**Kick-off: six-axis collaborative robot arm**

Antenna laboratories move their field probes by hand or on slow gantries. They want one arm that scans with a probe and handles parts between measurements, in the same room as the operator and without a fence. We plan 500 a year.

- Load: 14 kg, centred 100 mm in front of the tool face. Reach: 1,100 mm from the shoulder axis to the last wrist centre.
- Every joint reaches 100°/s. The base and tool axes turn at least 450° in total, the others 280°.
- It returns to a point within ±0.2 mm.
- All that stands on the column weighs at most 40 kg, since two people lift it.
- The column's head is 300 mm across, with six M10 threads on a 110 mm circle. Of the arm's foot, nothing but the cable may overhang it. Other customers have pedestals with four M10 threads on a 180 mm circle and two 6 mm dowels midway between them. We serve both.
- Tools fit ISO 9409-1-50-4-M6. They get 24 V at 1.5 A, three digital inputs, three outputs and an analogue input, on M8 connectors.
- A camera looks past the tool, and its picture goes to the control box. Positions can be taught at the arm.
- The probe has two M4 threads 14 mm apart. Its mounting face stands at least 60 mm before the tool face, and its holder disturbs the field little.
- Our control box gives 48 V, 20 A steadily and 40 A for two seconds, and speaks EtherCAT. One cable joins it to the arm. Average power: 300 W.
- When the supply is cut, the arm holds its load. A person can then free a joint without power.
- IP54; ISO 10218-1 and ISO/TS 15066.
- Works cost at most €9,000, and first tooling at most €200,000.

## Design

**What the stretched arm asks**

I start with the links. An upper arm of 536.1 mm, a forearm of 457.9 mm and a wrist step of 106 mm add up to the 1,100 mm of reach. The load hangs further out. With the flange 113.2 mm from the last wrist centre and the load 100 mm beyond it, its centre can stand 536.1 + 457.9 + √(106² + 213.2²) = 1,232 mm from the shoulder axis.

The load alone then asks 14 × 9.81 × 1.232 = 169 N m of J2. I estimate another 87 N m for the arm's own weight, so J2 has to hold 256 N m. The same sum gives 126 N m at J3, 35 at J4 and 31 at J5. J1 turns about a vertical axis and lifts nothing, but its output bearing carries the 256 N m as a tilting moment.

**Three sizes of joint**

One joint design used six times would be simplest to buy, but the arm would lift its own drives. Even using the shoulder's size again at the elbow fails. Its motor, gear and bearing weigh 4.37 kg against 1.53 kg for a smaller set. The extra 2.84 kg at 536 mm adds 15 N m to J2, which brings it to 271 N m out of a rated 272, before the heavier casting is counted. So I take three sizes: 143 mm across for J1 and J2, 103 mm for J3, and 77 mm for the three wrist joints. J1 can't be smaller, because the middle size's bearing is good for 156 N m of tilt and the large one for 450.

In each joint a frameless motor drives a strain wave gear. A planetary gearbox with 3 arcminutes of play would let the load move 1.1 mm at 1,232 mm, and the brief allows ±0.2.

The ratio is 120:1. At 100:1 and 72% efficiency, J3's 1.52 N m motor gives 109 N m where 126 is needed, and the wrist's 0.45 N m gives under 33 where 35 is needed. At 120:1 the joints are rated at 272, 131 and 39 N m. Top speeds are 120°/s for J1 and J2, 180 for J3 and J6, and 150 for J4 and J5. At 180°/s the motor turns at 3,600 rpm and its winding induces three quarters of the 48 V, which leaves the rest to drive current.

Lifting at full speed, J2 draws 256 × 2.09 / 0.72 / 48 = 15.5 A, and J3 draws 11.5 A. Together that is 27 A. Half a turn at 120°/s takes 1.5 s, so the box's 40 A for two seconds covers it, with 13 A left for the wrist and the windings' losses.

**Holding without power**

A friction brake on the motor shaft would hold at any angle, but it needs length behind the motor. I use a spring-driven pin that drops between the three arms of a star on the shaft. It all lies in the 10 mm between the motor's rear plate and the drive board. The star sits on a tolerance ring that slips at 3.2 N m in J2. The weight asks 256 / 120 = 2.1 N m there, so it holds with a factor of 1.5, and a stop at speed slips the ring at 384 N m, under 70% of the gear's momentary limit. J1 lifts nothing, and its ring slips at 1 N m to spare J3's bearing. That ring is blackened, so that nobody fits it in J2, where it would let the arm fall.

The load falls a little first, which stays open. The pin may wait a third of a motor turn, which is 1° at the joint and 22 mm at the load for J2 alone. If the supply fails while J2 lowers the load at top speed, the ring has 384 − 256 = 128 N m to stop the load's 47 J, and slips another 21° for that alone. J3's ring has 192 − 126 = 66 N m for the 33 J of a load 0.696 m from its axis at 180°/s, and slips 29°. The arm's own mass adds to both. Resistors across the windings of J2 to J5 have to brake them whenever power is off, sized within the gears' limits. Their values, the switches that close without power and their room on the drive boards are still to be worked out. To free a joint by hand, someone takes off the cap, holds the link and pulls the pin's knob.

**Links that come apart from outside**

Each joint is built and tested in its own housing. The neighbouring link ends in a thin socket that slips over the joint's output flange and is held by radial screws: 16 M4, 16 M3 or 12 M2.5. A key pin clocks it and a rubber band covers the screws. Axial screws would need a lip outside the barrel, or access from within a closed joint. The large output flanges are alloy steel, because the whole arm's moment bends them. The others are 7075 aluminium.

The two long links are extruded 6061 tubes, 100 and 75 mm across with 5 mm walls, bonded on spigots 40 mm long. A long cast arm would need a large pattern and core. In a braked stop J2 passes 3.2 × 120 = 384 N m. At the upper tube's thinned end (98 mm outside, 91 inside) that is 16 MPa before the screw holes. With a third of the rim lost to them and a notch factor of 3 it is about 72 MPa, against a yield of 276, so stiffness governs. I estimate 1.9 MPa in the epoxy. The resistors' torque comes on top, and the bond needs a test with both. The forearm runs beside the upper arm with about 44 mm between the tubes, so the elbow can fold to 163° and fingers have room between them. A hand would need 100 mm (ISO 13854), so the controller must limit J3's speed and force near the fold.

**Castings, mouldings and the tooling budget**

Housings, elbow and base make seven different castings. Seven pressure dies at a rough €40,000 each would cost €280,000, more than the whole budget. At 500 arms a year I sand cast them in A356 and machine the seats. That asks for walls of 4 to 7 mm, draft, and one core per housing. The metal walls also carry the motors' heat away: it goes from motor case through circular spline to casting, so I fit no fan. The windings' temperature at rated torque is still to be worked out.

The caps are PC-ABS with a soft TPE wedge under each as its seal. They come in three sizes, so ten moulds cover caps, wedges, cable grips and camera pod. The large and middle joints share motor bearings, brake star, encoders and cable bridge. One wrist housing serves J5 and J6.

**One cable through six hollow shafts**

Slip rings would have to pass power, EtherCAT and video six times. I run loose, fine strands through a hardened tube on each joint's axis instead, 17 mm across in J1 to J3 and 10 mm in the wrist. Short harnesses go from board to board, held on both sides of each joint, with small plugs that pass the tubes. J6 is the hardest case: 270° each way over 235 mm is about 1,150° a metre. Its section feeds no motor, so I leave out its bus pairs' screens and jackets to keep it supple.

Each joint has two encoders, one on the motor and one on the output. They read a single turn.

**Both ends**

The base takes the 180 mm circle directly, with four scallops that let a key reach its M10 screws. For the column I add an 18 mm aluminium plate that carries the 110 mm circle as well. Building both circles into the base would put screws under its cable room.

At the tool, a turned body holds a board, two M8 sockets, four buttons, a light ring and the camera. The tool flange rests on a boss that passes through the camera's plate, so tool loads stay out of that plate. The probe sits on two acetal plates 60 mm apart, which reflect less than metal ones would. Three nylon spacers join them.

**Assembly and service**

Gear and bearing go into each housing first, then the motor from the cap's side, board and encoder. Links join from the base outward, with each harness threaded as its joint goes on. Grips, caps and base cover close before the arm is bolted to its plate. Board, brake and motor come out under the cap, with the link left in place.

**Check against the brief**

- Load: not shown yet: 256 of 272 N m at J2, 126 of 131 at J3, 35 and 31 of 39 in the wrist. Such margins rest on estimates of the arm's weight, gear efficiency and motor torque, which must be measured before release. If they fall short, J2 needs a stronger drive board and J3 a longer motor, within their gears' 281 and 140 N m. Stretched out, the load's inertia alone takes J2 0.46 s to bring to top speed and J3 0.7 s, at their peaks of 353 and 157 N m, so the controller limits acceleration there. If J1's brake drops in at speed while the upper arm stands upright and the forearm lies level, J3's bearing can be tilted by all of J1's torque. A ring like J2's would pass 384 N m against a rated 156, so J1's slips at 1 N m, and the controller keeps its motor under the same 120 N m at the joint. That makes the stop longer, 47 / 120 = 0.39 rad or 22° for the load alone, and it is to be tested.
- Reach: met, 1,100 mm.
- Speed: met by calculation, 120°/s at the slowest joints.
- Travel: met joint by joint, 540° at base and tool and at least 300° elsewhere. The upper arm's tube would meet the edge of the column's 300 mm head about 25° before it hangs straight down, so the controller stops J2 30° before that on either side, which leaves it 300° of the 360° that the joint itself can turn. The controller keeps links and tool apart. The harnesses' life is to be tested, J6 and J2 first.
- Return within ±0.2 mm: to be tested.
- Mass: met by estimate, 34.8 of 40 kg with plate and probe holder.
- Column and pedestals: met. The cable gland reaches 127 mm from the axis, inside the 150 mm.
- Tool face and supply: met, with four digital inputs, four outputs and one analogue input. The 1.5 A is to be tested for heat.
- Camera and teaching: met at the arm, with a lens 64 mm beside the tool axis and four buttons. The picture leaves by a coaxial line, and the buyer has yet to say whether the box can receive it.
- Probe: its face stands 68 mm out and has holes for two M4 screws 14 mm apart, met. Its three spacers are nylon, since steel ones would be half a wave long at 2.5 GHz. The screws are still steel, so the effect on the field is to be tested.
- Control box: EtherCAT and the single cable, met; peak current not shown: J2 to J5 take 27 + 5 = 32 of 40 A at steady speed, before the windings' losses, which must be added. It is also to be tested where several joints speed up together. The 300 W average is to be tested.
- Holding: met by calculation at rest, after a fall of up to 1° a joint before the pin catches, 34 mm at the load for J2 and J3 together; the star's ring may then slip further. We must ask the buyer whether the load may fall at all; if not, J2 to J5 need friction brakes. Not met when the supply fails at speed, until the resistors brake the joints: the ring then slips 21° for J2 and 29° for J3 from the load alone. Freeing a joint needs a hex key. Since J1 and J6 turn more than once, their zero must be checked afterwards. So must J1's when someone has pushed the arm round without power: stretched out, 120 / 1.232 = 97 N at the load slips its ring, gear friction aside.
- IP54: to be tested.
- ISO 10218-1 and ISO/TS 15066: not met at full speed near people, otherwise to be tested. Contact is sensed only from motor current. J2 alone moves the load at 2.6 m/s with 47 J, where a chest may take about 1.6 J, and J3 can add 0.696 × 3.14 = 2.2 m/s. A safety scanner has to slow the arm when someone comes near, to a speed set by contact tests, at extra cost. Its place, its range and a safe input for it on the control box are still to be worked out with the buyer.
- Cost: not costed, so neither the €9,000 nor the €200,000 is shown until parts and tooling are quoted. Sand patterns, shared joint parts and the common wrist housing serve it.

The model that follows has neither the scanner nor the resistors, and both hold up its release.

design.py (build123d, millimetres) builds the pieces and their assembly, and ends with product, the parts list, where each made piece names the folder of its shop programs. Part 1 of 3:

FILE: design.py
"""Six-axis collaborative arm of 1100 mm reach and 14 kg payload, on its adapter plate, with an antenna probe."""

import math
from collections import defaultdict
from functools import cache
from typing import NamedTuple

from build123d import *


# ---------------------------------------------------------------- axes
SHOULDER_HEIGHT = 165.2
SHOULDER_OFFSET = 181.8
UPPER_ARM = 536.1
ELBOW_OFFSET = 131.5
FOREARM = 457.9
WRIST_OFFSET = 106
FLANGE_OFFSET = 113.2
POSE = (-18, -48, -86, -134, -58, 0)  # from upright, right-handed about each axis as it points to its cap
TRAVEL = (270, 180, 163, 180, 180, 270)  # each way; there are no hard stops. The controller keeps the links and the tool apart, and J2 within 150 each way over the column's head
SPEED = (120, 120, 180, 150, 150, 180)

# ---------------------------------------------------------------- drives
# Stretched out, with 14 kg centred 100 mm before the flange, weight asks 256 N m of J2, 126 of J3, 35 of J4 and 31 of J5
RATIO = 120
EFFICIENCY = 0.72
SWING_SLIP = 1  # N m at which J1's brake ring slips. J1 lifts nothing, and its stop or start may tilt J3's bearing with all its torque
SHEAR = 0.02  # N/mm2 that a potted frameless motor keeps up in its air gap
VOLTS = 48
HEADROOM = 0.75  # the share of the supply that a winding induces at top speed; the rest drives the peak current through it

# ---------------------------------------------------------------- fits and fasteners
# Screws in metal take thread locker (a nylon patch where they touch plastic), and the machined faces between links take flange sealant
# So do the faces round each gear's grease: output bearing and circular spline on the housing's ledge, and motor case on the spline
SEAM = 0.5  # running gap between two links
PILOT_PLAY = 0.06
SEAT_PLAY = 0.02  # H7/h6: what locates the gear, a link's key pin, the cable tube or the tool
CENTRING_PLAY = 0.01  # the only play between wave generator and circular spline
DOWEL_PLAY = 0.1  # in an output flange, which its pilot centres and its screws drive
BOND_PLAY = 0.06
BEARING_GRIP = 0.01  # k5, ground
BEARING_SLIP = 0.02  # G6
LEAD = 0.5
BREAK = 0.3
DRAFT = 0.6
CAST_FILLET = 3
PITCH = {2: 0.4, 2.5: 0.45, 3: 0.5, 4: 0.7, 5: 0.8, 6: 1, 8: 1.25, 10: 1.5}
CLEARANCE = {2: 2.4, 2.5: 2.9, 3: 3.4, 4: 4.5, 5: 5.5, 6: 6.6, 8: 9, 10: 11}
HEAD = {2.5: 4.5, 3: 5.5, 4: 7, 5: 8.5, 6: 10, 8: 13, 10: 16}
COUNTERBORE = {2.5: 5, 3: 6, 4: 8, 5: 9.5, 6: 11, 8: 14, 10: 18}
KEY = {2.5: 2, 3: 2.5, 4: 3, 5: 4, 6: 5, 8: 6, 10: 8}
SUNK_KEY = {2: 1.3, 2.5: 1.5, 3: 2, 4: 2.5}
SUNK_HEAD = 2.24  # ISO 10642 head, in diameters
SUNK_BELOW = 0.2
WASHER = {6: (6.4, 12, 1.6), 10: (10.5, 20, 2)}
SLEEVE = {2.5: 3.5, 3: 4}  # it runs through trim and cap, and takes the screw's preload from the head to the casting
SPOT_FACE = {2.5: 4.2, 3: 5.2}
SLEEVE_PLAY = 0.2  # round the screw, and in the cap
POST_FLATS = {2.5: 4.5, 3: 5, 4: 7}
P_CLIP = {2.5: (6, 0.8, 5.5), 4: (9, 1, 8.5)}  # for each screw: wide, thick, and from the screw to the loop


# ---------------------------------------------------------------- joints
BOARD = 1.6
BOARD_LIFT = 10
READ_GAP = 1.5  # board to encoder ring
POLE_PAIRS = 32  # on the master track of each encoder ring
RING_DISC = 2
RING_LIP, RING_KEY = 0.5, 3  # the motor's encoder ring seats on the shaft's end, and has a key in a notch there
OUTPUT_DISC = 3.5
RING_SCREW = (2, 4)
RING_SCREW_ANGLE = 157  # a key reaches it over the low side of the rim
SUPPLY_PEGS, SUPPLY_PEGS_AT = (3, 12.34), (33.4, 4)  # across and apart, Mega-Fit 76829
POST_ANGLE, BRIDGE_ANGLE = 45, -45
LEAD_ANGLE = 110  # motor leads
BRAKE_ANGLE = 180  # over the low side of the rim, where fingers reach the pin's knob
BRAKE_ARMS = 3
BRAKE_STROKE = 2.5
BRAKE_PIN = 4
PIN_STOP, PIN_KNOB = (5, 0.9), (7, 0.7)  # across and long
PIN_PLAY = 0.03  # in its bush; the solenoid's bore leaves it more, and so takes no side load
PIN_BUSH = (7, 8)  # DIN 179 A 4 x 8
PIN_BOSS = (12, 8.8)  # wide and high
PIN_SLOT = (BRAKE_PIN + 0.1, 4.5)  # the wrists' stars strike with 0.03 J and need no bush
STAR_THICK, STAR_LIFT = 4, 1.2
STAR_GAP = 0.5  # to the collar, and to the pin when it is pulled in
STAR_CORNER = 0.5
STAR_CLIP, STAR_GROOVE = (1.6, 0.6), (0.2, 0.7)  # radial and axial
COLLAR = 6  # its height; it guides the brake pin and takes the power stage's heat
PAD = BOARD_LIFT - COLLAR
SLIP_RING = 0.5
SOLENOID = (13, 11, 8)
SOLENOID_BORE = BRAKE_PIN + 0.3
SOLENOID_EARS = (6.5, 8, 2)  # along, across, thick
CASE_FLOOR, HUB_LIP = 3, 1.2
CASE_SKIRT = (1.2, 2)  # thick and long; it centres the motor on the circular spline's ground rim
CUP_RELIEF = 1  # between the flexspline's end and the motor case
LUG_ROOM = 0.4  # between that skirt and the bored lugs of the cap screws
CLAMP_RING, CLAMP_NIP, CLAMP_SCREW = 1.5, 0.15, (2, 4)  # the front bearing stands proud of its seat by the nip, more than its width varies
WINDING_GAP = 0.5  # to the potting
LIP = 1.5  # bearing shoulders and pilots of the motor
WAVE_SPRING, WAVE_SPRING_FREE = 1, 2  # its height as fitted and free
WAVE_HUB = 7
TUBE_SEAL = 3
FLAT = 0.7  # depth of the shaft's flat
RING_PROUD = 2  # the bearing's inner ring stands this far before the housing
TUBE_WALL = 0.9
TUBE_NOSE = (0.4, 1.5)  # the seal's lead-in
TUBE_FLAT = (0.25, 2, 16)  # deep, long, and the diameter of its run-outs, over which the seal's lip glides
TUBE_RING, TUBE_REBATE = 1, (1.4, 0.8)  # the O-ring's cord, and its rebate's width and depth
MOUTH_BUSH = (2.5, 1)  # its flange, wide and thick
BRIDGE_LIFT = READ_GAP + OUTPUT_DISC + BREAK
BRIDGE_TOP = 10.5
BRIDGE_POST, TIE_HOLE = (2.5, 4, 3), 2.5
POST_HEAD = (1.2, 1)  # overhang and height
GRIP_COLLAR, GRIP_NOSE, GRIP_SLIT = 2, 4, 1  # the cable grip's collar on the bridge, its length below that, and its slit
TIE = (2.5, 1, 3.5)  # wide, thick, head
ZERO_NOTCH = 1.5  # a gauge key enters it and the link's key slot when the joint stands at zero
CAP_SCREW_ANGLES = (30, 150, 210, 330)
CAP_RECESS = 1
TRIM_LIP = (1, 1.2, 0.25)  # wide, high, squeeze
BAND_GAP = 1
BAND_GAP_ANGLES = (90, 180, 180, 180, 180, 270)


class Ball(NamedTuple):
    """A thin ball bearing, sealed on both sides; its rings part at the split."""

    bore: float
    outside: float
    width: float
    split: float
    name: str


class Size:
    """One size of joint. Z runs from the housing's front face to the cap, and the branch points along X."""

    def __init__(self, name, **sizes):
        self.name = name
        self.__dict__.update(sizes)
        self.r = self.d / 2
        self.ledge = 1 + self.bearing_width
        self.cup_start = self.ledge - self.cup_recess
        self.gear_end = self.cup_start + self.cup_length
        self.spline_start = self.gear_end - self.spline_width
        self.ledge_end = self.spline_start + 3
        self.case_face = self.gear_end + CUP_RELIEF
        self.front_bearing = self.case_face - CLAMP_NIP
        self.wave_end = self.front_bearing - CLAMP_RING - SEAM
        self.stack_start = self.case_face + CASE_FLOOR + WINDING_GAP + self.winding
        self.stack_end = self.stack_start + self.stack
        self.case_end = self.stack_end + self.winding + WINDING_GAP + LIP
        self.plate_end = self.case_end + self.plate
        self.rear_bearing = self.plate_end - LIP - WAVE_SPRING - self.ball.width
        self.star_start = self.plate_end + STAR_LIFT
        self.collar_r = self.star[0] / 2 + STAR_GAP
        self.solenoid_r = self.collar_r + self.pin_guide + BREAK
        self.board_z = self.plate_end + BOARD_LIFT
        self.board_top = self.board_z + BOARD
        self.shaft_stop = self.board_z - READ_GAP - RING_LIP
        self.tube_start = -SEAM - self.band + LIP
        self.tube_end = self.board_top + BRIDGE_LIFT + self.ring_ball.width - BREAK
        self.tube_bore = self.cable_tube - 2 * TUBE_WALL
        self.reader_r = POLE_PAIRS * self.pole / math.pi - self.track_gap / 2
        self.plug_r = (self.board_d + self.encoder) / 4 + 0.5
        self.shaft_end_d = self.ball.bore - 1
        self.shaft_tail_d = self.shaft_end_d - 2 * SLIP_RING
        self.motor_torque = SHEAR * math.pi / 2 * self.stator_bore**2 * self.stack / 1000
        self.torque_per_amp = math.sqrt(3 / 2) * HEADROOM * VOLTS / math.radians(self.top_speed * RATIO)
        gain = RATIO * EFFICIENCY
        self.rated = math.floor(min(self.gear_limit, gain * self.motor_torque, gain * self.torque_per_amp * self.board_amps))
        self.amps = round(self.rated / gain / self.torque_per_amp, 1)


# The large and medium joints share motor bearings, brake star, encoders and cable bridge
HEAVY = dict(rear="Large", ball=Ball(25, 37, 7, 28.8, "6805"), ring_ball=Ball(20, 27, 4, 22.4, "6704"), cable_tube=17, tube_seal_d=23, shaft_bore=18.5,
             star=(45, 36), star_arm=16, pin_guide=PIN_BUSH[1], bushed=True, collar_d=68, pad=(36, 7, PAD), pad_r=27.5, encoder=45, pole=2, track_gap=4, board_d=84, post_circle=76, post=3,
             motor_screw_angle=67.5, lead_notch=12, screws=8, dowel=(4, 10), seal_width=4, spring_strip=0.3, spring_waves=4)
LARGE = Size("Large", d=143, wall=7, branch_z=93, top=178, rim=(8, 47, 71), trim=(31, 77), edge=7, cap_wall=2.5, cap_screw=3, cap_circle=131, lug=4.5,
             band=12, band_seat=139, spigot=130, radial=(4, 12, 16), bearing_d=130, bearing_width=22, bearing_split=98, bearing_circle=119, seal_d=108, tilt=450,
             output_screw=(8, 20), output_circle=74, web=7, cup_recess=4, cup_d=82, cup_length=42, cup_boss=(54, 5), cup_screw=(8, 16), cup_circle=40, cup_dowels=45,
             spline_d=110, spline_width=14, spline_circle=100, gear_screw=(5, 20), bearing_screw=(5, 25), motor_screw=(5, 75), ledge_bore=87, case_pilot=90,
             stator_d=90, stator_bore=54, stack=40, winding=6, rotor_bore=34, plate=6, gear=32, gear_limit=281, peak=353, slip=3.2, top_speed=max(SPEED[:2]),
             board_amps=18, phase_wire="AWG12", bundle=5.4, grams=dict(stator=1150, rotor=360, wave=330, cup=130, spline=430, inner=1050, outer=920), **HEAVY)
MEDIUM = Size("Medium", d=103, wall=5, branch_z=73, top=136, rim=(8, 35, 52), trim=(24, 57), edge=5, cap_wall=2, cap_screw=2.5, cap_circle=94, lug=3.5,
              band=9, band_seat=100, spigot=92, radial=(3, 10, 16), bearing_d=92, bearing_width=16, bearing_split=62, bearing_circle=82, seal_d=72, tilt=156,
              output_screw=(6, 12), output_circle=48, web=4.5, cup_recess=4, cup_d=64, cup_length=34, cup_boss=(42, 3.5), cup_screw=(6, 12), cup_circle=30, cup_dowels=34,
              spline_d=85, spline_width=10, spline_circle=76, gear_screw=(4, 16), bearing_screw=(4, 20), motor_screw=(4, 55), ledge_bore=66, case_pilot=69,
              stator_d=68, stator_bore=44, stack=25, winding=6, rotor_bore=30, plate=4, gear=25, gear_limit=140, peak=157, slip=1.6, top_speed=SPEED[2],
              board_amps=14, phase_wire="AWG16", bundle=3.8, grams=dict(stator=355, rotor=112, wave=140, cup=80, spline=200, inner=240, outer=400), **HEAVY)
SMALL = Size("Small", d=77, wall=4, branch_z=53, top=107, rim=(12, 30, 43), trim=(20, 47), edge=5, cap_wall=2, cap_screw=2.5, cap_circle=68.4, lug=3,
             band=8, band_seat=74, spigot=67, radial=(2.5, 8, 12), bearing_d=68, bearing_width=12, bearing_split=42, bearing_circle=59, seal_d=50, tilt=64,
             output_screw=(4, 10), output_circle=32, web=3, cup_recess=2.5, cup_d=43.6, cup_length=26.5, cup_boss=(28, 3), cup_screw=(5, 10), cup_circle=19, cup_dowels=21.5,
             spline_d=60, spline_width=6.5, spline_circle=54, gear_screw=(3, 12), bearing_screw=(3, 16), motor_screw=(3, 40), ledge_bore=46, case_pilot=48,
             stator_d=48, stator_bore=30, stack=16, winding=4, rotor_bore=19, plate=3.5, gear=17, gear_limit=51, peak=54, slip=0.45, top_speed=max(SPEED[3:]),
             board_amps=5, phase_wire="AWG22", bundle=MEDIUM.bundle, grams=dict(stator=135, rotor=43, wave=55, cup=30, spline=65, inner=110, outer=180),
             rear="Small", ball=Ball(15, 24, 5, 17.9, "6802"), ring_ball=Ball(12, 18, 4, 14.4, "6701"), cable_tube=10, tube_seal_d=14, shaft_bore=11,
             star=(25, 19), star_arm=23, pin_guide=5, bushed=False, collar_d=47, pad=(24, 5, PAD), pad_r=18.5, encoder=30, pole=1.28, track_gap=3.6, board_d=60, post_circle=54, post=2.5,
             motor_screw_angle=60, lead_notch=8, screws=6, dowel=(3, 8), seal_width=3, spring_strip=0.2, spring_waves=3)


class Branch(NamedTuple):
    """The side outlet of a housing: it ends in a socket for the next joint, or in a spigot for a tube."""

    size: Size
    r: float
    length: float  # from the barrel's axis to the end of the blend
    flare_front: float
    flare_rear: float
    tube: bool = False


ARM_TUBE_WALL = 5
ARM_SEAT_WALL = 4.5
# Epoxy on the spigots carries the arm's moment: 1.9 MPa at the upper arm's root in a braked stop. The screws clock the tube and back the bond up
ARM_SPIGOT = (40, 7)  # long, wall
ARM_BOND = 0.12  # play for the epoxy
ARM_BAND = (15, 1)  # wide, thick
ARM_SCREW = (4, 10)
UPPER_TUBE_D, FOREARM_TUBE_D = 100, 75
ARM_SCREWS = {UPPER_TUBE_D: 12, FOREARM_TUBE_D: 8}
SHOULDER = Branch(LARGE, 70.3, SHOULDER_OFFSET - LARGE.branch_z - SEAM - LARGE.band, 88, 70.5)
ARM_ROOT = Branch(LARGE, UPPER_TUBE_D / 2, 105, 86, 70, tube=True)
ARM_HEAD = Branch(MEDIUM, UPPER_TUBE_D / 2, 75, 68, 51, tube=True)
FOREARM_HEAD = Branch(SMALL, FOREARM_TUBE_D / 2, 60, 49, 41, tube=True)
WRIST = Branch(SMALL, 37.8, WRIST_OFFSET - SMALL.branch_z - SEAM - SMALL.band, 49, 41)
BRANCHES = (SHOULDER, ARM_ROOT, ARM_HEAD, FOREARM_HEAD, WRIST, WRIST)

# ---------------------------------------------------------------- elbow
ELBOW_MOUTH = ELBOW_OFFSET - MEDIUM.branch_z - SEAM
ELBOW_RISE = 60
ELBOW_RADII = (51, 38.5)
ELBOW_WALL = 5
SOCKET_SHOULDER = 3

# ---------------------------------------------------------------- base
PLATE_D, PLATE_HEIGHT = 240, 18
PLATE_BORE = 80
COLUMN_CIRCLE = 110
BASE_D, BASE_RIM, BASE_BLEND = 202, 14, 10
BASE_HEIGHT = SHOULDER_HEIGHT - LARGE.branch_z - SEAM
BASE_BORE = 116
BASE_STEP = (138, 14)
BASE_RECESS = (162, 5)
BOLT_CIRCLE = 180
BOLT_SEAT = 15
SCALLOP_R, SCALLOP_AT = 23, 97
BASE_DOWEL = (6, 16)
COVER, COVER_CIRCLE, COVER_SCREWS = 2.5, 152, 8
COVER_RING, COVER_REBATE = (140, 2), (144.4, 1.6)  # the O-ring is squeezed by a fifth
EARTH_AT, CLIP_AT = (64, 325), (64, 270)  # radius, angle
BONDING_AT = (-38, 7)  # angle and height of the screw in the rim that takes an earth strap
GLAND_Z, GLAND_FACE, GLAND_BOSS = 34, 95, 34
GLAND_THREAD = (20, 1.5, 9)
GLAND_D, GLAND_LENGTH = 28, 32
MAIN_CABLE = 12

# ---------------------------------------------------------------- end module: Z runs from the last housing to the tool, Y to the camera
FLANGE_FACE = FLANGE_OFFSET - SMALL.branch_z
END_FRONT = 47
END_FLOOR = 41
END_BORE = 62
END_PILOT = 30
END_BOSS = 57  # it reaches through the camera plate and bears the tool flange
END_DOWEL = (4, 10)
END_FLAT, END_FLAT_WIDTH = 35.5, 16
PORT_Z, PORT_SPACING = 20, 16
PORT_THREAD = (8, 1, 6)
SOCKET_SIDE, BUTTON_SIDES = 180, (0, 270)
LIGHT_RING = (72, 12)  # bore, width of its seat
LIGHT_BED = 0.1  # clear silicone on three sides of it
LIGHTS = 8  # each shines sideways through a window that flares toward the ring
WINDOW, WINDOW_CIRCLE = (25, 5), 82  # across and high
END_BOARD_D, END_BOARD_LIFT, END_BOARD_CIRCLE = 59, 5, 38
END_PEGS, END_PEGS_Y = (1.7, 2.5), 17.5  # across and apart, Nano-Fit 105313
END_PAD, END_PAD_Y = (15, 9, 6), -22  # the thermal pad between the 24 V converter and the end body's floor
TIE_POST, TIE_POST_AT = 8, (0, -4.5)  # on the end board; it carries the last harness's clip
END_BUNDLE = 3.4  # that harness, across
CAMERA_PLATE, CAMERA_PLATE_CIRCLE = 3, 66
TOOL_D, TOOL_CIRCLE, TOOL_RECESS, TOOL_DOWEL = 63, 50, (31.5, 6), 6  # ISO 9409-1-50-4-M6
POD_WIDTH, POD_TOP, POD_BACK, POD_CORNER, POD_EDGE, POD_WALL = 54, 84, 12, 16, 8, 2
POD_SCREWS = [(-15, 48), (15, 48)]
CAMERA_Y = 64
CAMERA_BODY = (38, 22, 20)
CAMERA_LENS = 22
CAMERA_HOLE, GROMMET_SLIT = 7, 0.1
CAMERA_SCREWS = [(-15.5, CAMERA_Y), (15.5, CAMERA_Y)]
FAN_R, FAN_ANGLE, FAN_HUB, FAN_PLATE = 84, 48, 34, 4
FAN_SPACING, FAN_POST_R, FAN_POST_ANGLES = 60, 74, (-38, 0, 38)
CENTRING_SPIGOT, CENTRING_BORE = 12, 8
PROBE_BODY, PROBE_AT, PROBE_ROD = (24, 24, 14), 50, (3, 60)
PROBE_SCREWS = [(PROBE_AT, -7), (PROBE_AT, 7)]

UP, DOWN = (Align.CENTER, Align.CENTER, Align.MIN), (Align.CENTER, Align.CENTER, Align.MAX)
FLIP = Rot(180, 0, 0)
TAPER = math.tan(math.radians(DRAFT))


# ================================================================ features
def polar(r, angle):
    return r * math.cos(math.radians(angle)), r * math.sin(math.radians(angle))


def circle_of(diameter, count, z, start=0.0, down=False):
    """Places on a bolt circle; their Z looks out of the work."""
    return [Pos(*polar(diameter / 2, start + 360 * k / count), z) * (FLIP if down else Pos()) for k in range(count)]


def spokes(diameter, count, z):
    """Places round a cylinder; their Z looks away from its axis."""
    return [Rot(0, 0, 360 * (k + 0.5) / count) * Pos(diameter / 2, 0, z) * Rot(0, 90, 0) for k in range(count)]


def chamfered(corners):
    """The points of a closed half section; a corner's third number is its chamfer."""
    points = []
    for k, (r, z, *chamfer_size) in enumerate(corners):
        if not chamfer_size:
            points.append((r, z))
            continue
        for other in (corners[k - 1], corners[(k + 1) % len(corners)]):
            share = chamfer_size[0] / math.dist((r, z), other[:2])
            points.append((r + (other[0] - r) * share, z + (other[1] - z) * share))
    return points


def section(corners):
    with BuildSketch(Plane.XZ) as half:
        Polygon(*chamfered(corners), align=None)
    return half.sketch


def ring_section(bore, outside, start, end, edge=0.0):
    corners = [(bore / 2, start), (outside / 2, start), (outside / 2, end), (bore / 2, end)]
    return [(*c, edge) if edge and c[0] else c for c in corners]


def hexagon(flats, z):
    with BuildSketch(Plane.XY.offset(z)) as outline:
        RegularPolygon(flats / 2, 6, major_radius=False)
    return outline.sketch


def flatted_bore(d, z):
    with BuildSketch(Plane.XY.offset(z)) as outline:
        Circle(d / 2)
        with Locations((d - FLAT, 0)):
            Rectangle(d, d, mode=Mode.SUBTRACT)
    return outline.sketch


class Holes(NamedTuple):
    """A pattern of like holes. Depths count from the places."""

    name: str
    places: list
    d: float
    depth: float
    through: bool = False
    tap: float = 0
    pitch: float = 0
    thread: float = 0
    counterbore: tuple = ()
    countersink: float = 0
    reamed: bool = False


def tapped(name, places, m, thread, through=False, pitch=0, depth=0):
    pitch = pitch or PITCH[m]
    return Holes(name, places, round(m - pitch, 2 if m < 3 else 1), depth or thread + (0 if through else 3 * pitch), through, m, pitch, thread)


def clearance(name, places, m, depth, sunk=0.0):
    return Holes(name, places, CLEARANCE[m], depth, True, counterbore=(COUNTERBORE[m], sunk) if sunk else ())


def countersunk(name, places, m, depth):
    return Holes(name, places, CLEARANCE[m], depth, True, countersink=SUNK_HEAD * m + 2 * SUNK_BELOW)


def drilled(patterns):
    """What the patterns take out of a piece."""
    cutters = []
    for h in patterns:
        r = h.d / 2
        wall = [(r, 1)]
        if h.tap:
            wall = [(h.tap / 2, 1), (h.tap / 2, -h.thread), (r, -h.thread)] if h.thread < h.depth else [(r := h.tap / 2, 1)]
        elif h.counterbore:
            wall = [(h.counterbore[0] / 2, 1), (h.counterbore[0] / 2, -h.counterbore[1]), (r, -h.counterbore[1])]
        elif h.countersink:
            wall = [(h.countersink / 2 + 0.2, 1), (h.countersink / 2 + 0.2, 0.2), (r, r - h.countersink / 2)]
        floor = [(r, -h.depth - 0.3), (0, -h.depth - 0.3)] if h.through else [(r, -h.depth), (0, -h.depth - 0.3 * h.d)]
        with BuildPart() as cutter:
            revolve(section([(0, 1), *wall, *floor][::-1]), Axis.Z)
        cutters += [place * cutter.part.solid() for place in h.places]
    return cutters


def turned(corners, patterns=()):
    with BuildPart() as piece:
        revolve(section(corners), Axis.Z)
        if patterns:
            add(drilled(patterns), mode=Mode.SUBTRACT)
    return piece.part


# ================================================================ housings, caps and trims
def blend(barrel, branch, z, length, front, rear):
    """A branch along X that flows out of a barrel: lofted from its round end to a saddle just under the barrel's skin."""
    rings, count, fullness, sink = [[] for _ in range(7)], 36, 2.6, 0.25
    wide = branch + 0.4 * (barrel - branch)
    for k in range(count):
        across, up = math.sin(k * math.tau / count), -math.cos(k * math.tau / count)
        saddle = (abs(across / wide) ** fullness + abs(up / (rear if up > 0 else front)) ** fullness) ** (-1 / fullness)
        foot = math.sqrt((barrel - sink) ** 2 - (saddle * across) ** 2)
        knee = foot + (saddle - branch) * saddle * across**2 / foot
        for i, ring in enumerate(rings):
            t = i / (len(rings) - 1)
            radius = branch + t * t * (saddle - branch)
            ring.append(((1 - t) ** 2 * length + 2 * t * (1 - t) * knee + t * t * foot, radius * across, z + radius * up))
    rings.append([(-1, 0.8 * y, z + 0.8 * (height - z)) for _, y, height in rings[-1]])
    wires = [Wire([Edge.make_spline(ring, periodic=True, parameters=list(range(count + 1)))]) for ring in rings]
    return Solid(Shell([Face(wires[0]), *Shell.make_loft(wires[:-1]).faces(), *Shell.make_loft(wires[-2:], ruled=True).faces(), Face(wires[-1])]))


def rim_arc(s):
    """Centre (x, z) and radius of the arc along which a housing's rim sweeps up to its branch."""
    arc = Edge.make_three_point_arc(*[(x, s.branch_z + z) for x, z in zip((-s.r, 0, s.r), s.rim)])
    return arc.arc_center.X, arc.arc_center.Y, arc.radius


def rim_height(s, x):
    cx, cz, radius = rim_arc(s)
    return cz + math.sqrt(radius**2 - (x - cx) ** 2)


def under_rim(s, more=0.0):
    cx, cz, radius = rim_arc(s)
    return Solid.make_cylinder(radius + more, 2 * s.d, Plane((cx, -s.d, cz), x_dir=(0, 0, -1), z_dir=(0, 1, 0)))


def trim_height(s, x):
    return s.branch_z + s.trim[0] + (s.trim[1] - s.trim[0]) * (x + s.r) / s.d


def trim_plane(s):
    return Plane((0, 0, trim_height(s, 0)), x_dir=(0, 1, 0), z_dir=(s.trim[0] - s.trim[1], 0, s.d))


def spot_face(s):
    return SPOT_FACE[s.cap_screw]


def cap_fixings(s):
    """For each cap screw: x, y, the spot face on which its sleeve stands, its seat in the cap, and its length."""
    fixings = []
    for angle in CAP_SCREW_ANGLES:
        x, y = polar(s.cap_circle / 2, angle)
        ceiling = round(trim_height(s, x) + 1.2, 1)
        spot, seat = ceiling - math.ceil(ceiling - rim_height(s, x - spot_face(s) / 2) + 0.1), ceiling + s.cap_wall
        fixings.append((x, y, spot, seat, next(n for n in (12, 16, 20, 25, 30, 35) if n >= seat - spot + 1.5 * s.cap_screw)))
    return fixings


def branch_frame(b):
    """Z runs out of the branch, from the end of its blend."""
    return Pos(b.length, 0, b.size.branch_z) * Rot(0, 90, 0)


def socket_section(s):
    return [(0, -1), (s.band_seat / 2, -1), (s.band_seat / 2, s.band), (s.spigot / 2, s.band, LEAD), (s.spigot / 2, 0), (0, 0)]


def socket_holes(s, frame):
    return countersunk("joint screws", [frame * p for p in spokes(s.band_seat, s.radial[2], s.band / 2)], s.radial[0], (s.band_seat - s.spigot) / 2)


def socket_frame(b):
    """A socket's key slot lies along its X."""
    return branch_frame(b) * Rot(0, 0, 180)


def key_slot_size(s):
    return s.dowel[0] + SEAT_PLAY, (s.band + s.dowel[0]) / 2 + BREAK


def key_slot(s, frame):
    """It takes the pin in the output flange's rim, and lies under the band"""
    with BuildPart() as slot:
        with Locations(frame * Pos(s.spigot / 2, 0, s.band)):
            Box(s.d - s.spigot, *key_slot_size(s), align=DOWN)
    return slot.part


def spigot_d(tube_d):
    return tube_d - 2 * ARM_SEAT_WALL - ARM_BOND


def spigot_section(tube_d):
    return [(0, -1), (spigot_d(tube_d) / 2, -1), (spigot_d(tube_d) / 2, ARM_SPIGOT[0], LEAD), (0, ARM_SPIGOT[0])]


def spigot_holes(tube_d, frame):
    places = [frame * p for p in spokes(spigot_d(tube_d), ARM_SCREWS[tube_d], ARM_BAND[0] / 2)]
    return tapped("tube screws", places, ARM_SCREW[0], ARM_SPIGOT[1], through=True)


def branch_bore(b):
    return b.r - ARM_SEAT_WALL - ARM_SPIGOT[1] if b.tube else b.size.spigot / 2 - SOCKET_SHOULDER


@cache
def housing_skin(b):
    s = b.size
    with BuildPart() as skin:
        Cylinder(s.r, s.top, rotation=(0, 0, 180), align=UP)
        add(blend(s.r, b.r, s.branch_z, b.length, b.flare_front, b.flare_rear))
    return skin.part


@cache
def housing_room(b):
    """The cored room behind the gear's ledge and through the branch, with lugs for the cap screws"""
    s = b.size
    inner = s.r - s.wall
    throat = b.r - s.wall if b.tube else branch_bore(b) + 1
    with BuildPart(Plane.XY.offset(s.ledge_end)) as barrel:
        Cylinder(inner, s.top + 20 - s.ledge_end, rotation=(0, 0, 180), align=UP)
        fillet(barrel.edges().sort_by(Axis.Z)[0], CAST_FILLET)
    with BuildPart() as room:
        add(blend(inner, throat, s.branch_z, b.length - 5, b.flare_front - 4 * s.wall if b.tube else throat + 2, b.flare_rear - s.wall))
        with Locations(branch_frame(b) * Pos(0, 0, -7)):
            Cylinder(branch_bore(b), ARM_SPIGOT[0] + 30, align=UP)
        Cylinder(inner + 2, s.ledge_end, rotation=(0, 0, 180), align=UP, mode=Mode.SUBTRACT)
        add(barrel.part)
        for angle, (x, _, spot, _, _) in zip(CAP_SCREW_ANGLES, cap_fixings(s)):
            with BuildSketch(Plane.XY.offset(spot - 5 * s.cap_screw if x > 0 else s.ledge)):
                with Locations(polar(s.cap_circle / 2 + 0.5, angle)):
                    SlotCenterToCenter(1, 2 * s.lug, rotation=angle)
            extrude(amount=s.top + 20, mode=Mode.SUBTRACT)
    return room.part


def gear_screw_seat(s):
    return s.gear_end - 1 - s.gear_screw[1]


def gear_screws(s, z):
    return circle_of(s.spline_circle, 2 * s.screws, z, 90 / s.screws, down=True)


def ledge_holes(s):
    m = s.gear_screw[0]
    return [tapped("bearing screws", circle_of(s.bearing_circle, s.screws, s.ledge, down=True), m, 2 * m + 2.5),
            clearance("gear screws", gear_screws(s, s.ledge), m, s.spline_start - s.ledge, gear_screw_seat(s) - s.ledge)]


def cap_holes(s):
    return [tapped("cap screws", [Pos(x, y, spot), Pos(x, -y, spot)], s.cap_screw, length - seat + spot + 1) for x, y, spot, seat, length in cap_fixings(s) if y > 0]


def branch_holes(b):
    return spigot_holes(2 * b.r, branch_frame(b)) if b.tube else socket_holes(b.size, branch_frame(b))


def housing_bore(s):
    """The seats of the output bearing and the circular spline"""
    return [(0, 0), (s.bearing_d / 2 + LEAD, 0), (s.bearing_d / 2, LEAD), (s.bearing_d / 2, s.ledge), (s.ledge_bore / 2, s.ledge),
            (s.ledge_bore / 2, s.spline_start), (s.spline_d / 2, s.spline_start), (s.spline_d / 2, s.ledge_end - BREAK),
            (s.spline_d / 2 + 2 * BREAK, s.ledge_end + BREAK), (0, s.ledge_end + BREAK)]


def lug_bore(s):
    """The way of gear and motor between the lugs, and its floor. It is milled where the cast lugs leave less room than the core may shift"""
    r = s.spline_d / 2 + CASE_SKIRT[0] + LUG_ROOM
    return (r, s.ledge_end + LEAD) if s.cap_circle / 2 - s.lug < r + CAST_FILLET else None


@cache
def make_housing(b):
    s = b.size
    with BuildPart() as housing:
        add(housing_skin(b))
        add(under_rim(s), mode=Mode.INTERSECT)
        with Locations(branch_frame(b)):
            add(turned(spigot_section(2 * b.r) if b.tube else socket_section(s)))
        add(housing_room(b), mode=Mode.SUBTRACT)
        revolve(section(housing_bore(s)), Axis.Z, mode=Mode.SUBTRACT)
        if way_in := lug_bore(s):
            with Locations((0, 0, way_in[1])):
                Cylinder(way_in[0], s.top, align=UP, mode=Mode.SUBTRACT)
        with Locations(*[(x, y, spot) for x, y, spot, _, _ in cap_fixings(s)]):
            Cylinder(spot_face(s) / 2, 6, align=UP, mode=Mode.SUBTRACT)
        add(drilled([*ledge_holes(s), *cap_holes(s), branch_holes(b)]), mode=Mode.SUBTRACT)
        with Locations((s.r, 0)):
            Box(2 * (s.d - s.bearing_d), key_slot_size(s)[0], ZERO_NOTCH, align=UP, mode=Mode.SUBTRACT)
        if not b.tube:
            add(key_slot(s, socket_frame(b)), mode=Mode.SUBTRACT)
    return housing.part


def dome(s, inset):
    """The shape that cap and trim share, this far inside their skin."""
    low, top = s.branch_z, s.top - inset
    crown, recess = s.r - inset - (top - low) * TAPER, s.r - s.edge - 2 + inset / 4
    with BuildPart() as shape:
        with BuildSketch(Plane.XZ) as half:
            Polygon((0, low), (s.r - inset, low), (crown, top), (recess, top), (recess - 2, top - CAP_RECESS), (0, top - CAP_RECESS), align=None)
            fillet(half.vertices().sort_by_distance((crown, top, 0))[0], s.edge - inset)
        revolve(axis=Axis.Z)
    return shape.part


def cap_bosses(s, wall):
    r = COUNTERBORE[s.cap_screw] / 2 + wall
    return [Solid.make_cone(r - (seat - s.branch_z) * TAPER, r + (s.top - seat) * TAPER, s.top - s.branch_z, Plane((x, y, s.branch_z)))
            for x, y, _, seat, _ in cap_fixings(s)]


@cache
def lid(s):
    """Cap and trim before they are parted."""
    with BuildPart() as room:
        add(dome(s, s.cap_wall))
        add(cap_bosses(s, 0.55 * s.cap_wall), mode=Mode.SUBTRACT)
    with BuildPart() as shell:
        add(dome(s, 0))
        add(room.part, mode=Mode.SUBTRACT)
        with Locations(*[(x, y) for x, y, _, _, _ in cap_fixings(s)]):
            Cylinder(SLEEVE[s.cap_screw] / 2, s.top + 1, align=UP, mode=Mode.SUBTRACT)
    return shell.part


def cap_wells(s, more=0.0):
    r = COUNTERBORE[s.cap_screw] / 2 + more
    return [Solid.make_cone(r, r + (s.top + 1 - seat) * TAPER, s.top + 1 - seat, Plane((x, y, seat - more))) for x, y, _, seat, _ in cap_fixings(s)]


@cache
def make_cap(s):
    with BuildPart() as cap:
        add(lid(s))
        split(bisect_by=trim_plane(s), keep=Keep.TOP)
        add(cap_wells(s), mode=Mode.SUBTRACT)
        with Locations(*[(x, y) for x, y, _, _, _ in cap_fixings(s)]):
            Cylinder((SLEEVE[s.cap_screw] + SLEEVE_PLAY) / 2, s.top + 1, align=UP, mode=Mode.SUBTRACT)
    return cap.part


@cache
def make_trim(s):
    """The soft wedge between housing and cap. A lip on each face runs round the edge and round each screw; the lips are drawn free."""
    wide, high, squeeze = TRIM_LIP
    with BuildPart() as inside_lips:
        add(dome(s, wide))
        with BuildSketch():
            with Locations(*[Rot(0, 0, angle) * Pos(s.cap_circle / 2 + 4, 0) for angle in CAP_SCREW_ANGLES]):
                SlotCenterToCenter(8, spot_face(s) - SLEEVE_PLAY + 2 * wide)
        extrude(amount=s.top, mode=Mode.SUBTRACT)
    with BuildPart() as upper_relief:
        add(inside_lips.part)
        split(bisect_by=trim_plane(s).offset(squeeze - high), keep=Keep.TOP)
    with BuildPart() as trim:
        add(lid(s))
        split(bisect_by=trim_plane(s).offset(squeeze), keep=Keep.BOTTOM)
        add(under_rim(s, -squeeze), mode=Mode.SUBTRACT)
        add([upper_relief.part, inside_lips.part & under_rim(s, high - squeeze)], mode=Mode.SUBTRACT)
    return trim.part


@cache
def make_band(bore, outside, width):
    """A self-adhesive strip with a butt joint, wrapped round a circle of screws; it is peeled off to reach them."""
    with BuildPart() as band:
        with BuildSketch():
            Circle(outside / 2)
            Circle(bore / 2, mode=Mode.SUBTRACT)
            with Locations((outside / 2, 0)):
                Rectangle(outside / 2, BAND_GAP, mode=Mode.SUBTRACT)
        extrude(amount=width)
    return band.part


def make_seam_band(s):
    return make_band(s.band_seat, s.d, s.band)


def make_tube_band(tube_d):
    return make_band(tube_d - 2 * ARM_BAND[1], tube_d + 0.4, ARM_BAND[0])


# ================================================================ arms
def arm_tube_length(tube_d):
    return UPPER_ARM - ARM_ROOT.length - ARM_HEAD.length if tube_d == UPPER_TUBE_D else FOREARM - ELBOW_RISE - FOREARM_HEAD.length


def arm_tube_section(tube_d):
    r, length, (wide, deep) = tube_d / 2, arm_tube_length(tube_d), ARM_BAND
    end = [(r - ARM_TUBE_WALL, ARM_SPIGOT[0] + 1), (r - ARM_SEAT_WALL, ARM_SPIGOT[0] + 1), (r - ARM_SEAT_WALL, 0, LEAD), (r - deep, 0), (r - deep, wide), (r, wide)]
    return end + [(x, length - z, *rest) for x, z, *rest in reversed(end)]


def arm_tube_holes(tube_d):
    stations = (ARM_BAND[0] / 2, arm_tube_length(tube_d) - ARM_BAND[0] / 2)
    return [countersunk("tube screws", spokes(tube_d - 2 * ARM_BAND[1], ARM_SCREWS[tube_d], z), ARM_SCREW[0], ARM_SEAT_WALL - ARM_BAND[1]) for z in stations]


@cache
def make_arm_tube(tube_d):
    with BuildPart() as tube:
        revolve(section(arm_tube_section(tube_d)), Axis.Z)
        add(drilled(arm_tube_holes(tube_d)), mode=Mode.SUBTRACT)
    return tube.part


ELBOW_SOCKET = Pos(ELBOW_MOUTH - MEDIUM.band, 0, 0) * Rot(0, 90, 0)
ELBOW_SPIGOT = Pos(0, 0, ELBOW_RISE)


def elbow_bend(radii, short=0):
    """From the elbow's axis (X) to the forearm's (Z): circles that span two quarter ellipses, the inside and the outside of the bend."""
    reach, rise = ELBOW_SOCKET.position.X - short, ELBOW_RISE - short
    with BuildPart() as bend:
        for angle in range(0, 91, 15):
            cos, sin = polar(1, angle)
            inner, outer = (Vector(reach - (reach - side * radii[1]) * sin, 0, rise - (rise - side * radii[0]) * cos) for side in (1, -1))
            with BuildSketch(Plane((inner + outer) / 2, x_dir=inner - outer, z_dir=(inner - outer).cross(Vector(0, 1, 0)))):
                Circle((inner - outer).length / 2)
        loft()
    return bend.part


@cache
def elbow_room():
    """The cored way through the elbow"""
    mouths = MEDIUM.spigot / 2 - SOCKET_SHOULDER, FOREARM_TUBE_D / 2 - ARM_SEAT_WALL - ARM_SPIGOT[1]
    with BuildPart() as room:
        add(elbow_bend([r - ELBOW_WALL for r in ELBOW_RADII], 4))
        for frame, r in zip((ELBOW_SOCKET, ELBOW_SPIGOT), mouths):
            with Locations(frame * Pos(0, 0, -5)):
                Cylinder(r, ARM_SPIGOT[0] + 25, align=UP)
    return room.part


def elbow_holes():
    return [socket_holes(MEDIUM, ELBOW_SOCKET), spigot_holes(FOREARM_TUBE_D, ELBOW_SPIGOT)]


@cache
def make_elbow():
    with BuildPart() as elbow:
        add(elbow_bend(ELBOW_RADII))
        with Locations(ELBOW_SOCKET):
            add(turned(socket_section(MEDIUM)))
        with Locations(ELBOW_SPIGOT):
            add(turned(spigot_section(FOREARM_TUBE_D)))
        add(elbow_room(), mode=Mode.SUBTRACT)
        add([*drilled(elbow_holes()), key_slot(MEDIUM, ELBOW_SOCKET)], mode=Mode.SUBTRACT)
    return elbow.part


# ================================================================ base
BASE_SOCKET = Pos(0, 0, BASE_HEIGHT - LARGE.band) * Rot(0, 0, 90)
GLAND_PLACE = Pos(GLAND_FACE, 0, GLAND_Z) * Rot(0, 90, 0)
EARTH_PLACE = Pos(*polar(*EARTH_AT), BASE_STEP[1]) * FLIP
BASE_CLIP = Rot(0, 0, CLIP_AT[1]) * Pos(CLIP_AT[0], 0, BASE_STEP[1]) * Rot(0, 180, 0)
BONDING_PLACE = Rot(0, 0, BONDING_AT[0]) * Pos(BASE_D / 2 - 0.15, 0, BONDING_AT[1]) * Rot(0, 90, 0)


def adapter_plate_section():
    return ring_section(PLATE_BORE, PLATE_D, 0, PLATE_HEIGHT, 1)


def adapter_plate_holes():
    return [tapped("base bolts", circle_of(BOLT_CIRCLE, 4, PLATE_HEIGHT, 45), 10, PLATE_HEIGHT, through=True),
            Holes("dowels", circle_of(BOLT_CIRCLE, 2, PLATE_HEIGHT, 90), BASE_DOWEL[0], 10, reamed=True),
            clearance("column screws", circle_of(COLUMN_CIRCLE, 6, PLATE_HEIGHT), 10, PLATE_HEIGHT, 11)]


@cache
def make_adapter_plate():
    with BuildPart() as plate:
        revolve(section(adapter_plate_section()), Axis.Z)
        add(drilled(adapter_plate_holes()), mode=Mode.SUBTRACT)
    return plate.part


def base_recess():
    """From the underside inward: the seats of the cover, its O-ring and the earth screw"""
    (mouth, seat), (rebate, squeezed), (step, deep) = BASE_RECESS, COVER_REBATE, BASE_STEP
    return [(mouth / 2, 0), (mouth / 2, seat), (rebate / 2, seat), (rebate / 2, seat + squeezed), (step / 2, seat + squeezed), (step / 2, deep)]


def cover_screws(z):
    return circle_of(COVER_CIRCLE, COVER_SCREWS, z, 180 / COVER_SCREWS, down=True)


def base_section():
    s, neck = LARGE, BASE_SOCKET.position.Z
    return [(BASE_RECESS[0] / 2, 0, LEAD), (BASE_D / 2, 0), (BASE_D / 2 - 0.5, BASE_RIM), (s.r, neck), (s.band_seat / 2, neck), (s.band_seat / 2, BASE_HEIGHT),
            (s.spigot / 2, BASE_HEIGHT, LEAD), (s.spigot / 2, neck), (BASE_BORE / 2, neck), (BASE_BORE / 2, BASE_STEP[1]), *base_recess()[:0:-1]]


def base_bell(corners):
    with BuildPart() as bell:
        revolve(section(corners), Axis.Z)
        fillet(bell.edges().filter_by_position(Axis.Z, BASE_RIM, BASE_RIM).sort_by(SortBy.LENGTH)[-1], BASE_BLEND)
    return bell.part


def gland_boss():
    """A pad for the gland that runs down into the rim, so that it draws from the sand."""
    with BuildPart() as boss:
        with BuildSketch(Plane.YZ.offset(LARGE.r + 1)):
            with BuildLine():
                flanks = Polyline((-GLAND_BOSS / 2, GLAND_Z), (-GLAND_BOSS / 2 - 1, BASE_RIM - 2), (GLAND_BOSS / 2 + 1, BASE_RIM - 2), (GLAND_BOSS / 2, GLAND_Z))
                ThreePointArc(flanks @ 1, (0, GLAND_Z + GLAND_BOSS / 2), flanks @ 0)
            make_face()
        extrude(amount=GLAND_BOSS)
        split(bisect_by=Plane((GLAND_FACE + 2, 0, GLAND_Z), z_dir=(1, 0, 0.03)), keep=Keep.BOTTOM)
    return boss.part


def base_underside_holes():
    return [clearance("base bolts", circle_of(BOLT_CIRCLE, 4, 0, 45, down=True), 10, BOLT_SEAT),
            Holes("dowels", circle_of(BOLT_CIRCLE, 2, 0, 90, down=True), BASE_DOWEL[0] + 0.03, 8, reamed=True),
            tapped("cover screws", cover_screws(BASE_RECESS[1]), 3, 8),
            tapped("earth screw and cable clip", [EARTH_PLACE, BASE_CLIP], 4, 10.5)]


def gland_hole():
    m, pitch, length = GLAND_THREAD
    return tapped("gland", [GLAND_PLACE], m, length + 3, through=True, pitch=pitch, depth=GLAND_FACE - BASE_BORE / 2 + 1)


def base_wall_holes():
    return [socket_holes(LARGE, BASE_SOCKET), tapped("bonding screw", [BONDING_PLACE], 4, 9)]


@cache
def make_base():
    with BuildPart() as base:
        add(base_bell(base_section()))
        add(gland_boss())
        with Locations(*circle_of(2 * SCALLOP_AT, 4, BOLT_SEAT, 45)):
            Cylinder(SCALLOP_R, BASE_HEIGHT, align=UP, mode=Mode.SUBTRACT)
        with Locations(GLAND_PLACE):
            Cylinder(GLAND_D / 2 + 1, 10, align=UP, mode=Mode.SUBTRACT)
        add(drilled([*base_underside_holes(), gland_hole(), *base_wall_holes()]), mode=Mode.SUBTRACT)
        add(key_slot(LARGE, BASE_SOCKET), mode=Mode.SUBTRACT)
    return base.part


@cache
def make_base_cover():
    with BuildPart() as cover:
        with BuildSketch():
            Circle(BASE_RECESS[0] / 2 - 1)
            with PolarLocations(COVER_CIRCLE / 2, COVER_SCREWS, 180 / COVER_SCREWS):
                Circle(CLEARANCE[3] / 2, mode=Mode.SUBTRACT)
        extrude(amount=COVER)
    return cover.part


@cache
def make_gland():
    r = GLAND_D / 2
    with BuildPart() as gland:
        revolve(section([(0, -GLAND_THREAD[2]), (GLAND_THREAD[0] / 2, -GLAND_THREAD[2], LEAD), (GLAND_THREAD[0] / 2, 0), (r, 0), (r, 2), (r - 3, 2), (r - 3, 9),
                         (r - 2, 9), (r - 2, 24, 3), (r - 6, 24), (r - 7, GLAND_LENGTH), (0, GLAND_LENGTH)]), Axis.Z)
        extrude(hexagon(GLAND_D - 3, 2), 5)
        extrude(hexagon(GLAND_D - 3, 9), 10)
        Hole(MAIN_CABLE / 2)
    return gland.part


# ================================================================ inside a joint: made pieces
def output_flange_section(s):
    front, tube = -SEAM - s.band, (s.cable_tube + BOND_PLAY) / 2
    r, pilot = (s.spigot - PILOT_PLAY) / 2, (s.bearing_split + SEAT_PLAY) / 2
    rebate, floor = s.cable_tube / 2 + TUBE_REBATE[0], -RING_PROUD - TUBE_REBATE[1]
    return [(tube, front, BREAK), (r, front, LEAD), (r, -SEAM, BREAK), (pilot, -SEAM, BREAK), (pilot, -RING_PROUD), (rebate, -RING_PROUD), (rebate, floor), (tube, floor)]


def output_flange_holes(s):
    front = -SEAM - s.band
    thick = -RING_PROUD - front
    return [clearance("output screws", circle_of(s.output_circle, s.screws, front, down=True), s.output_screw[0], thick, thick - s.web),
            Holes("dowel", circle_of(s.output_circle, 1, front, 180 / s.screws, down=True), s.dowel[0] + DOWEL_PLAY, thick, through=True)]


def output_flange_rim(s):
    """The threads of the joint screws, which draw the next link's thin socket onto the rim, and the seat of the pin that clocks it."""
    (m, length, count), r, z, wall = s.radial, (s.spigot - PILOT_PLAY) / 2, -SEAM - s.band / 2, (s.band_seat - s.spigot) / 2
    return [tapped("joint screws", spokes(2 * r, count, z), m, length - wall + 1.5),
            Holes("key pin", [Pos(r, 0, z) * Rot(0, 90, 0)], s.dowel[0], s.dowel[1] - wall + BREAK, reamed=True)]

@cache
def make_output_flange(s):
    with BuildPart() as flange:
        revolve(section(output_flange_section(s)), Axis.Z)
        add(drilled([*output_flange_holes(s), *output_flange_rim(s)]), mode=Mode.SUBTRACT)
    return flange.part


def cable_tube_section(s, stock=0.0):
    r, bore, (drop, long) = s.cable_tube / 2, s.tube_bore / 2, TUBE_NOSE
    return [(bore, s.tube_start, 0.2), (r + stock, s.tube_start, BREAK + stock), (r + stock, s.tube_end - long * (1 + stock / drop)), (r - drop, s.tube_end), (bore, s.tube_end, 0.2)]


def ring_screw_tip(s):
    return s.cable_tube / 2 - TUBE_FLAT[0], s.board_top + READ_GAP + OUTPUT_DISC / 2


@cache
def make_cable_tube(s):
    """Hardened and ground, for the seal that runs on it. It is bonded in the output flange alone and comes out with it;
    it slides in the output bearing's bore, which centres its root, and in the encoder's ring."""
    (x, z), (_, long, run_out) = ring_screw_tip(s), TUBE_FLAT
    with BuildPart() as tube:
        revolve(section(cable_tube_section(s)), Axis.Z)
        with BuildSketch(Plane.XZ):
            with Locations((x + run_out / 2, z)):
                SlotCenterToCenter(long, run_out, rotation=90)
        extrude(amount=s.cable_tube, both=True, mode=Mode.SUBTRACT)
    return tube.part


def hub_r(s):
    return s.ball.outside / 2 + 2


def hub_end(s):
    return s.front_bearing + s.ball.width + HUB_LIP


def motor_case_section(s):
    """As turned; the trough for the front winding is milled. The front bearing goes in from the gear's side, against the lip."""
    r, pilot, lip, seat = s.spline_d / 2 - 0.3, (s.spline_d - SEAT_PLAY + CENTRING_PLAY) / 2, s.ball.outside / 2 - LIP, (s.ball.outside - BEARING_GRIP) / 2
    skirt, nose, hip, relief = s.spline_d / 2 + CASE_SKIRT[0], s.gear_end - CASE_SKIRT[1], s.gear_end + CASE_FLOOR, s.cup_d / 2 + CUP_RELIEF
    return [(pilot, nose, BREAK), (skirt, nose, BREAK), (skirt, hip, LEAD), (r, hip), (r, s.case_end, LEAD), (s.stator_d / 2, s.case_end, LEAD),
            (s.stator_d / 2, s.stack_start), (s.stator_d / 2 - 1, s.stack_start), (s.stator_d / 2 - 1, hub_end(s)), (lip, hub_end(s), BREAK), (lip, hub_end(s) - HUB_LIP),
            (seat, hub_end(s) - HUB_LIP), (seat, s.case_face, BREAK), (relief, s.case_face), (relief, s.gear_end), (pilot, s.gear_end)]


def winding_trough(s):
    """Inner radius, outer radius and floor."""
    return hub_r(s), s.stator_d / 2 - 1, s.case_face + CASE_FLOOR


def clamp_screws(s, z):
    return circle_of(2 * (hub_r(s) + LIP), s.screws, z, down=True)


def clamp_ring_holes(s):
    m = CLAMP_SCREW[0]
    return Holes("clamp screws", clamp_screws(s, 0), CLEARANCE[m], CLAMP_RING, True, countersink=SUNK_HEAD * m)


@cache
def make_clamp_ring(s, blank=False):
    """It clamps the front bearing's outer ring against the lip, so that this bearing takes the wave generator's thrust of up to 220 N both ways."""
    with BuildPart() as ring:
        with BuildSketch():
            Circle(hub_r(s) + LIP + 2 * CLAMP_SCREW[0])
            Circle(s.ball.outside / 2 - LIP, mode=Mode.SUBTRACT)
        extrude(amount=CLAMP_RING)
        if not blank:
            add(drilled([clamp_ring_holes(s)]), mode=Mode.SUBTRACT)
    return ring.part


def clamp_threads(s):
    return tapped("clamp screws", clamp_screws(s, s.case_face), CLAMP_SCREW[0], CASE_FLOOR, through=True)


def plate_screw(s):
    """The standoffs hold the rear plate where they stand on its rim; the largest plate has screws of its own."""
    return s.post if s.post_circle == s.spline_circle else 4


def motor_screws(s, z):
    return circle_of(s.spline_circle, 4, z, s.motor_screw_angle)


def motor_case_holes(s):
    return [clearance("motor screws", motor_screws(s, s.case_end), s.motor_screw[0], s.case_end - s.gear_end),
            tapped("rear plate", circle_of(s.spline_circle, 4, s.case_end, POST_ANGLE), plate_screw(s), 3 * plate_screw(s))]


@cache
def make_motor_case(s):
    inner, outer, floor = winding_trough(s)
    with BuildPart() as case:
        revolve(section(motor_case_section(s)), Axis.Z)
        revolve(section(ring_section(2 * inner, 2 * outer, floor, s.stack_start)), Axis.Z, mode=Mode.SUBTRACT)
        with Locations(Rot(0, 0, LEAD_ANGLE) * Pos(s.spline_circle / 2, 0, s.stack_end)):
            Box(s.spline_d - s.stator_d, s.lead_notch, s.case_end - s.stack_end, align=UP, mode=Mode.SUBTRACT)
        add(drilled([*motor_case_holes(s), clamp_threads(s)]), mode=Mode.SUBTRACT)
    return case.part


def collar_height(s):
    return PIN_BOSS[1] if s.bushed else COLLAR


def rear_plate_section(s):
    """As turned; where the pin has a bush, the collar is then milled down on both sides of its boss."""
    r, pilot, lip = s.spline_d / 2 - 0.3, (s.stator_d - PILOT_PLAY) / 2, s.ball.outside / 2 - 2
    seat, outside, top = (s.ball.outside + BEARING_SLIP) / 2, s.collar_d / 2, s.plate_end + collar_height(s)
    return [(seat, s.rear_bearing, BREAK), (hub_r(s), s.rear_bearing, BREAK), (hub_r(s), s.case_end - LIP), (pilot, s.case_end - LIP, BREAK), (pilot, s.case_end),
            (r, s.case_end, BREAK), (r, s.plate_end, BREAK), (outside, s.plate_end), (outside, top, BREAK), (s.collar_r, top, BREAK), (s.collar_r, s.plate_end),
            (lip, s.plate_end, BREAK), (lip, s.plate_end - LIP), (seat, s.plate_end - LIP)]


def solenoid_place(s):
    return Rot(0, 0, BRAKE_ANGLE) * Pos(s.solenoid_r, 0, s.plate_end)


def plunger_place(s):
    return solenoid_place(s) * Pos(0, 0, SOLENOID[2] / 2) * Rot(0, 90, 0)


def bush_hole(s):
    return Holes("bush of the brake pin", [plunger_place(s) * Pos(0, 0, -BREAK)], PIN_BUSH[0], PIN_BUSH[1] + BREAK, through=True, reamed=True)


def solenoid_ears(z):
    return [Pos(SOLENOID_EARS[0], side * SOLENOID_EARS[1], z) for side in (-1, 1)]


def rear_plate_holes(s):
    holes = [clearance("plate screws", circle_of(s.spline_circle, 4, s.plate_end, POST_ANGLE), plate_screw(s), s.plate),
             clearance("motor screws", motor_screws(s, s.plate_end), s.motor_screw[0], s.plate),
             tapped("solenoid", [solenoid_place(s) * ear for ear in solenoid_ears(0)], 2.5, s.plate + LIP, through=True)]
    if plate_screw(s) != s.post:
        holes.append(tapped("standoffs", circle_of(s.post_circle, 4, s.plate_end, POST_ANGLE), s.post, s.plate + LIP, through=True))
    return holes


def lead_bay_r(s):
    """To the centre of the round notch in the rear plate's rim, up which the motor's leads run."""
    return s.spline_circle / 2 - 1 + s.lead_notch / 2


@cache
def make_rear_plate(s):
    with BuildPart() as plate:
        revolve(section(rear_plate_section(s)), Axis.Z)
        with Locations(solenoid_place(s) * Pos(-BREAK, 0)):
            Box(SOLENOID[0], s.collar_d, collar_height(s), align=(Align.MIN, Align.CENTER, Align.MIN), mode=Mode.SUBTRACT)
        if s.bushed:
            with BuildSketch(Plane.XY.offset(s.plate_end + COLLAR)):
                Circle(s.spline_d / 2)
                Rectangle(s.spline_d, PIN_BOSS[0], BRAKE_ANGLE, align=(Align.MIN, Align.CENTER), mode=Mode.SUBTRACT)
            extrude(amount=COLLAR, mode=Mode.SUBTRACT)
            add(drilled([bush_hole(s)]), mode=Mode.SUBTRACT)
        else:
            with Locations(solenoid_place(s) * Pos(0, 0, COLLAR)):
                Box(3 * s.pin_guide, *PIN_SLOT, align=DOWN, mode=Mode.SUBTRACT)
        with Locations(polar(lead_bay_r(s), LEAD_ANGLE)):
            Cylinder(s.lead_notch / 2, s.board_z, align=UP, mode=Mode.SUBTRACT)
        add(drilled(rear_plate_holes(s)), mode=Mode.SUBTRACT)
    return plate.part


@cache
def make_thermal_pad(long, wide, thick):
    """Soft, tacky gap filler of 6 W/mK. The six transistors under a drive board sink a quarter into it, and the end board squeezes it by a sixth."""
    with BuildPart() as pad:
        with BuildSketch():
            RectangleRounded(long, wide, wide / 2 - LEAD)
        extrude(amount=thick)
    return pad.part


def shaft_start(s):
    return s.spline_start - WAVE_HUB


def bearing_seats(s):
    return (s.front_bearing + BREAK, s.front_bearing + s.ball.width), (s.rear_bearing, s.star_start)


def flat_x(s):
    return (s.shaft_end_d - PILOT_PLAY) / 2 - FLAT


def motor_shaft_section(s, stock=0.0):
    start, stop, (step, bearing_end) = shaft_start(s), s.shaft_stop, bearing_seats(s)[0]
    end, seat, shoulder = (s.shaft_end_d + BEARING_GRIP) / 2 + stock, (s.ball.bore + BEARING_GRIP) / 2 + stock, s.ball.split / 2 - 0.2
    rotor, collar, tail = (s.rotor_bore - BOND_PLAY) / 2, s.rotor_bore / 2 + 1, s.shaft_tail_d / 2
    return [(s.shaft_bore / 2, start), (end, start, BREAK + stock), (end, step), (seat, step, 0.2 + stock), (seat, bearing_end), (shoulder, bearing_end),
            (shoulder, s.stack_start - 1), (collar, s.stack_start - 1), (collar, s.stack_start), (rotor, s.stack_start), (rotor, s.stack_end, BREAK),
            (shoulder, s.stack_end), (shoulder, s.rear_bearing), (seat, s.rear_bearing), (seat, s.star_start, 0.2 + stock), (tail, s.star_start), (tail, stop, BREAK),
            (s.shaft_bore / 2, stop)]


def star_groove(s):
    """Its diameter, start and end."""
    start = s.star_start + STAR_THICK + 0.1
    return s.shaft_tail_d - 2 * STAR_GROOVE[0], start, start + STAR_GROOVE[1]


@cache
def make_motor_shaft(s):
    root, start, end = star_groove(s)
    with BuildPart() as shaft:
        revolve(section(motor_shaft_section(s)), Axis.Z)
        revolve(section(ring_section(root, s.ball.bore, start, end)), Axis.Z, mode=Mode.SUBTRACT)
        with Locations((flat_x(s) + 1, 0, shaft_start(s))):
            Box(2, s.shaft_end_d, bearing_seats(s)[0][0] - shaft_start(s), align=UP, mode=Mode.SUBTRACT)
        with Locations(Pos(0, 0, s.shaft_stop + LEAD) * Rot(0, 90, 0)):
            Cylinder(RING_KEY / 2, s.ball.bore, align=UP, mode=Mode.SUBTRACT)
    return shaft.part
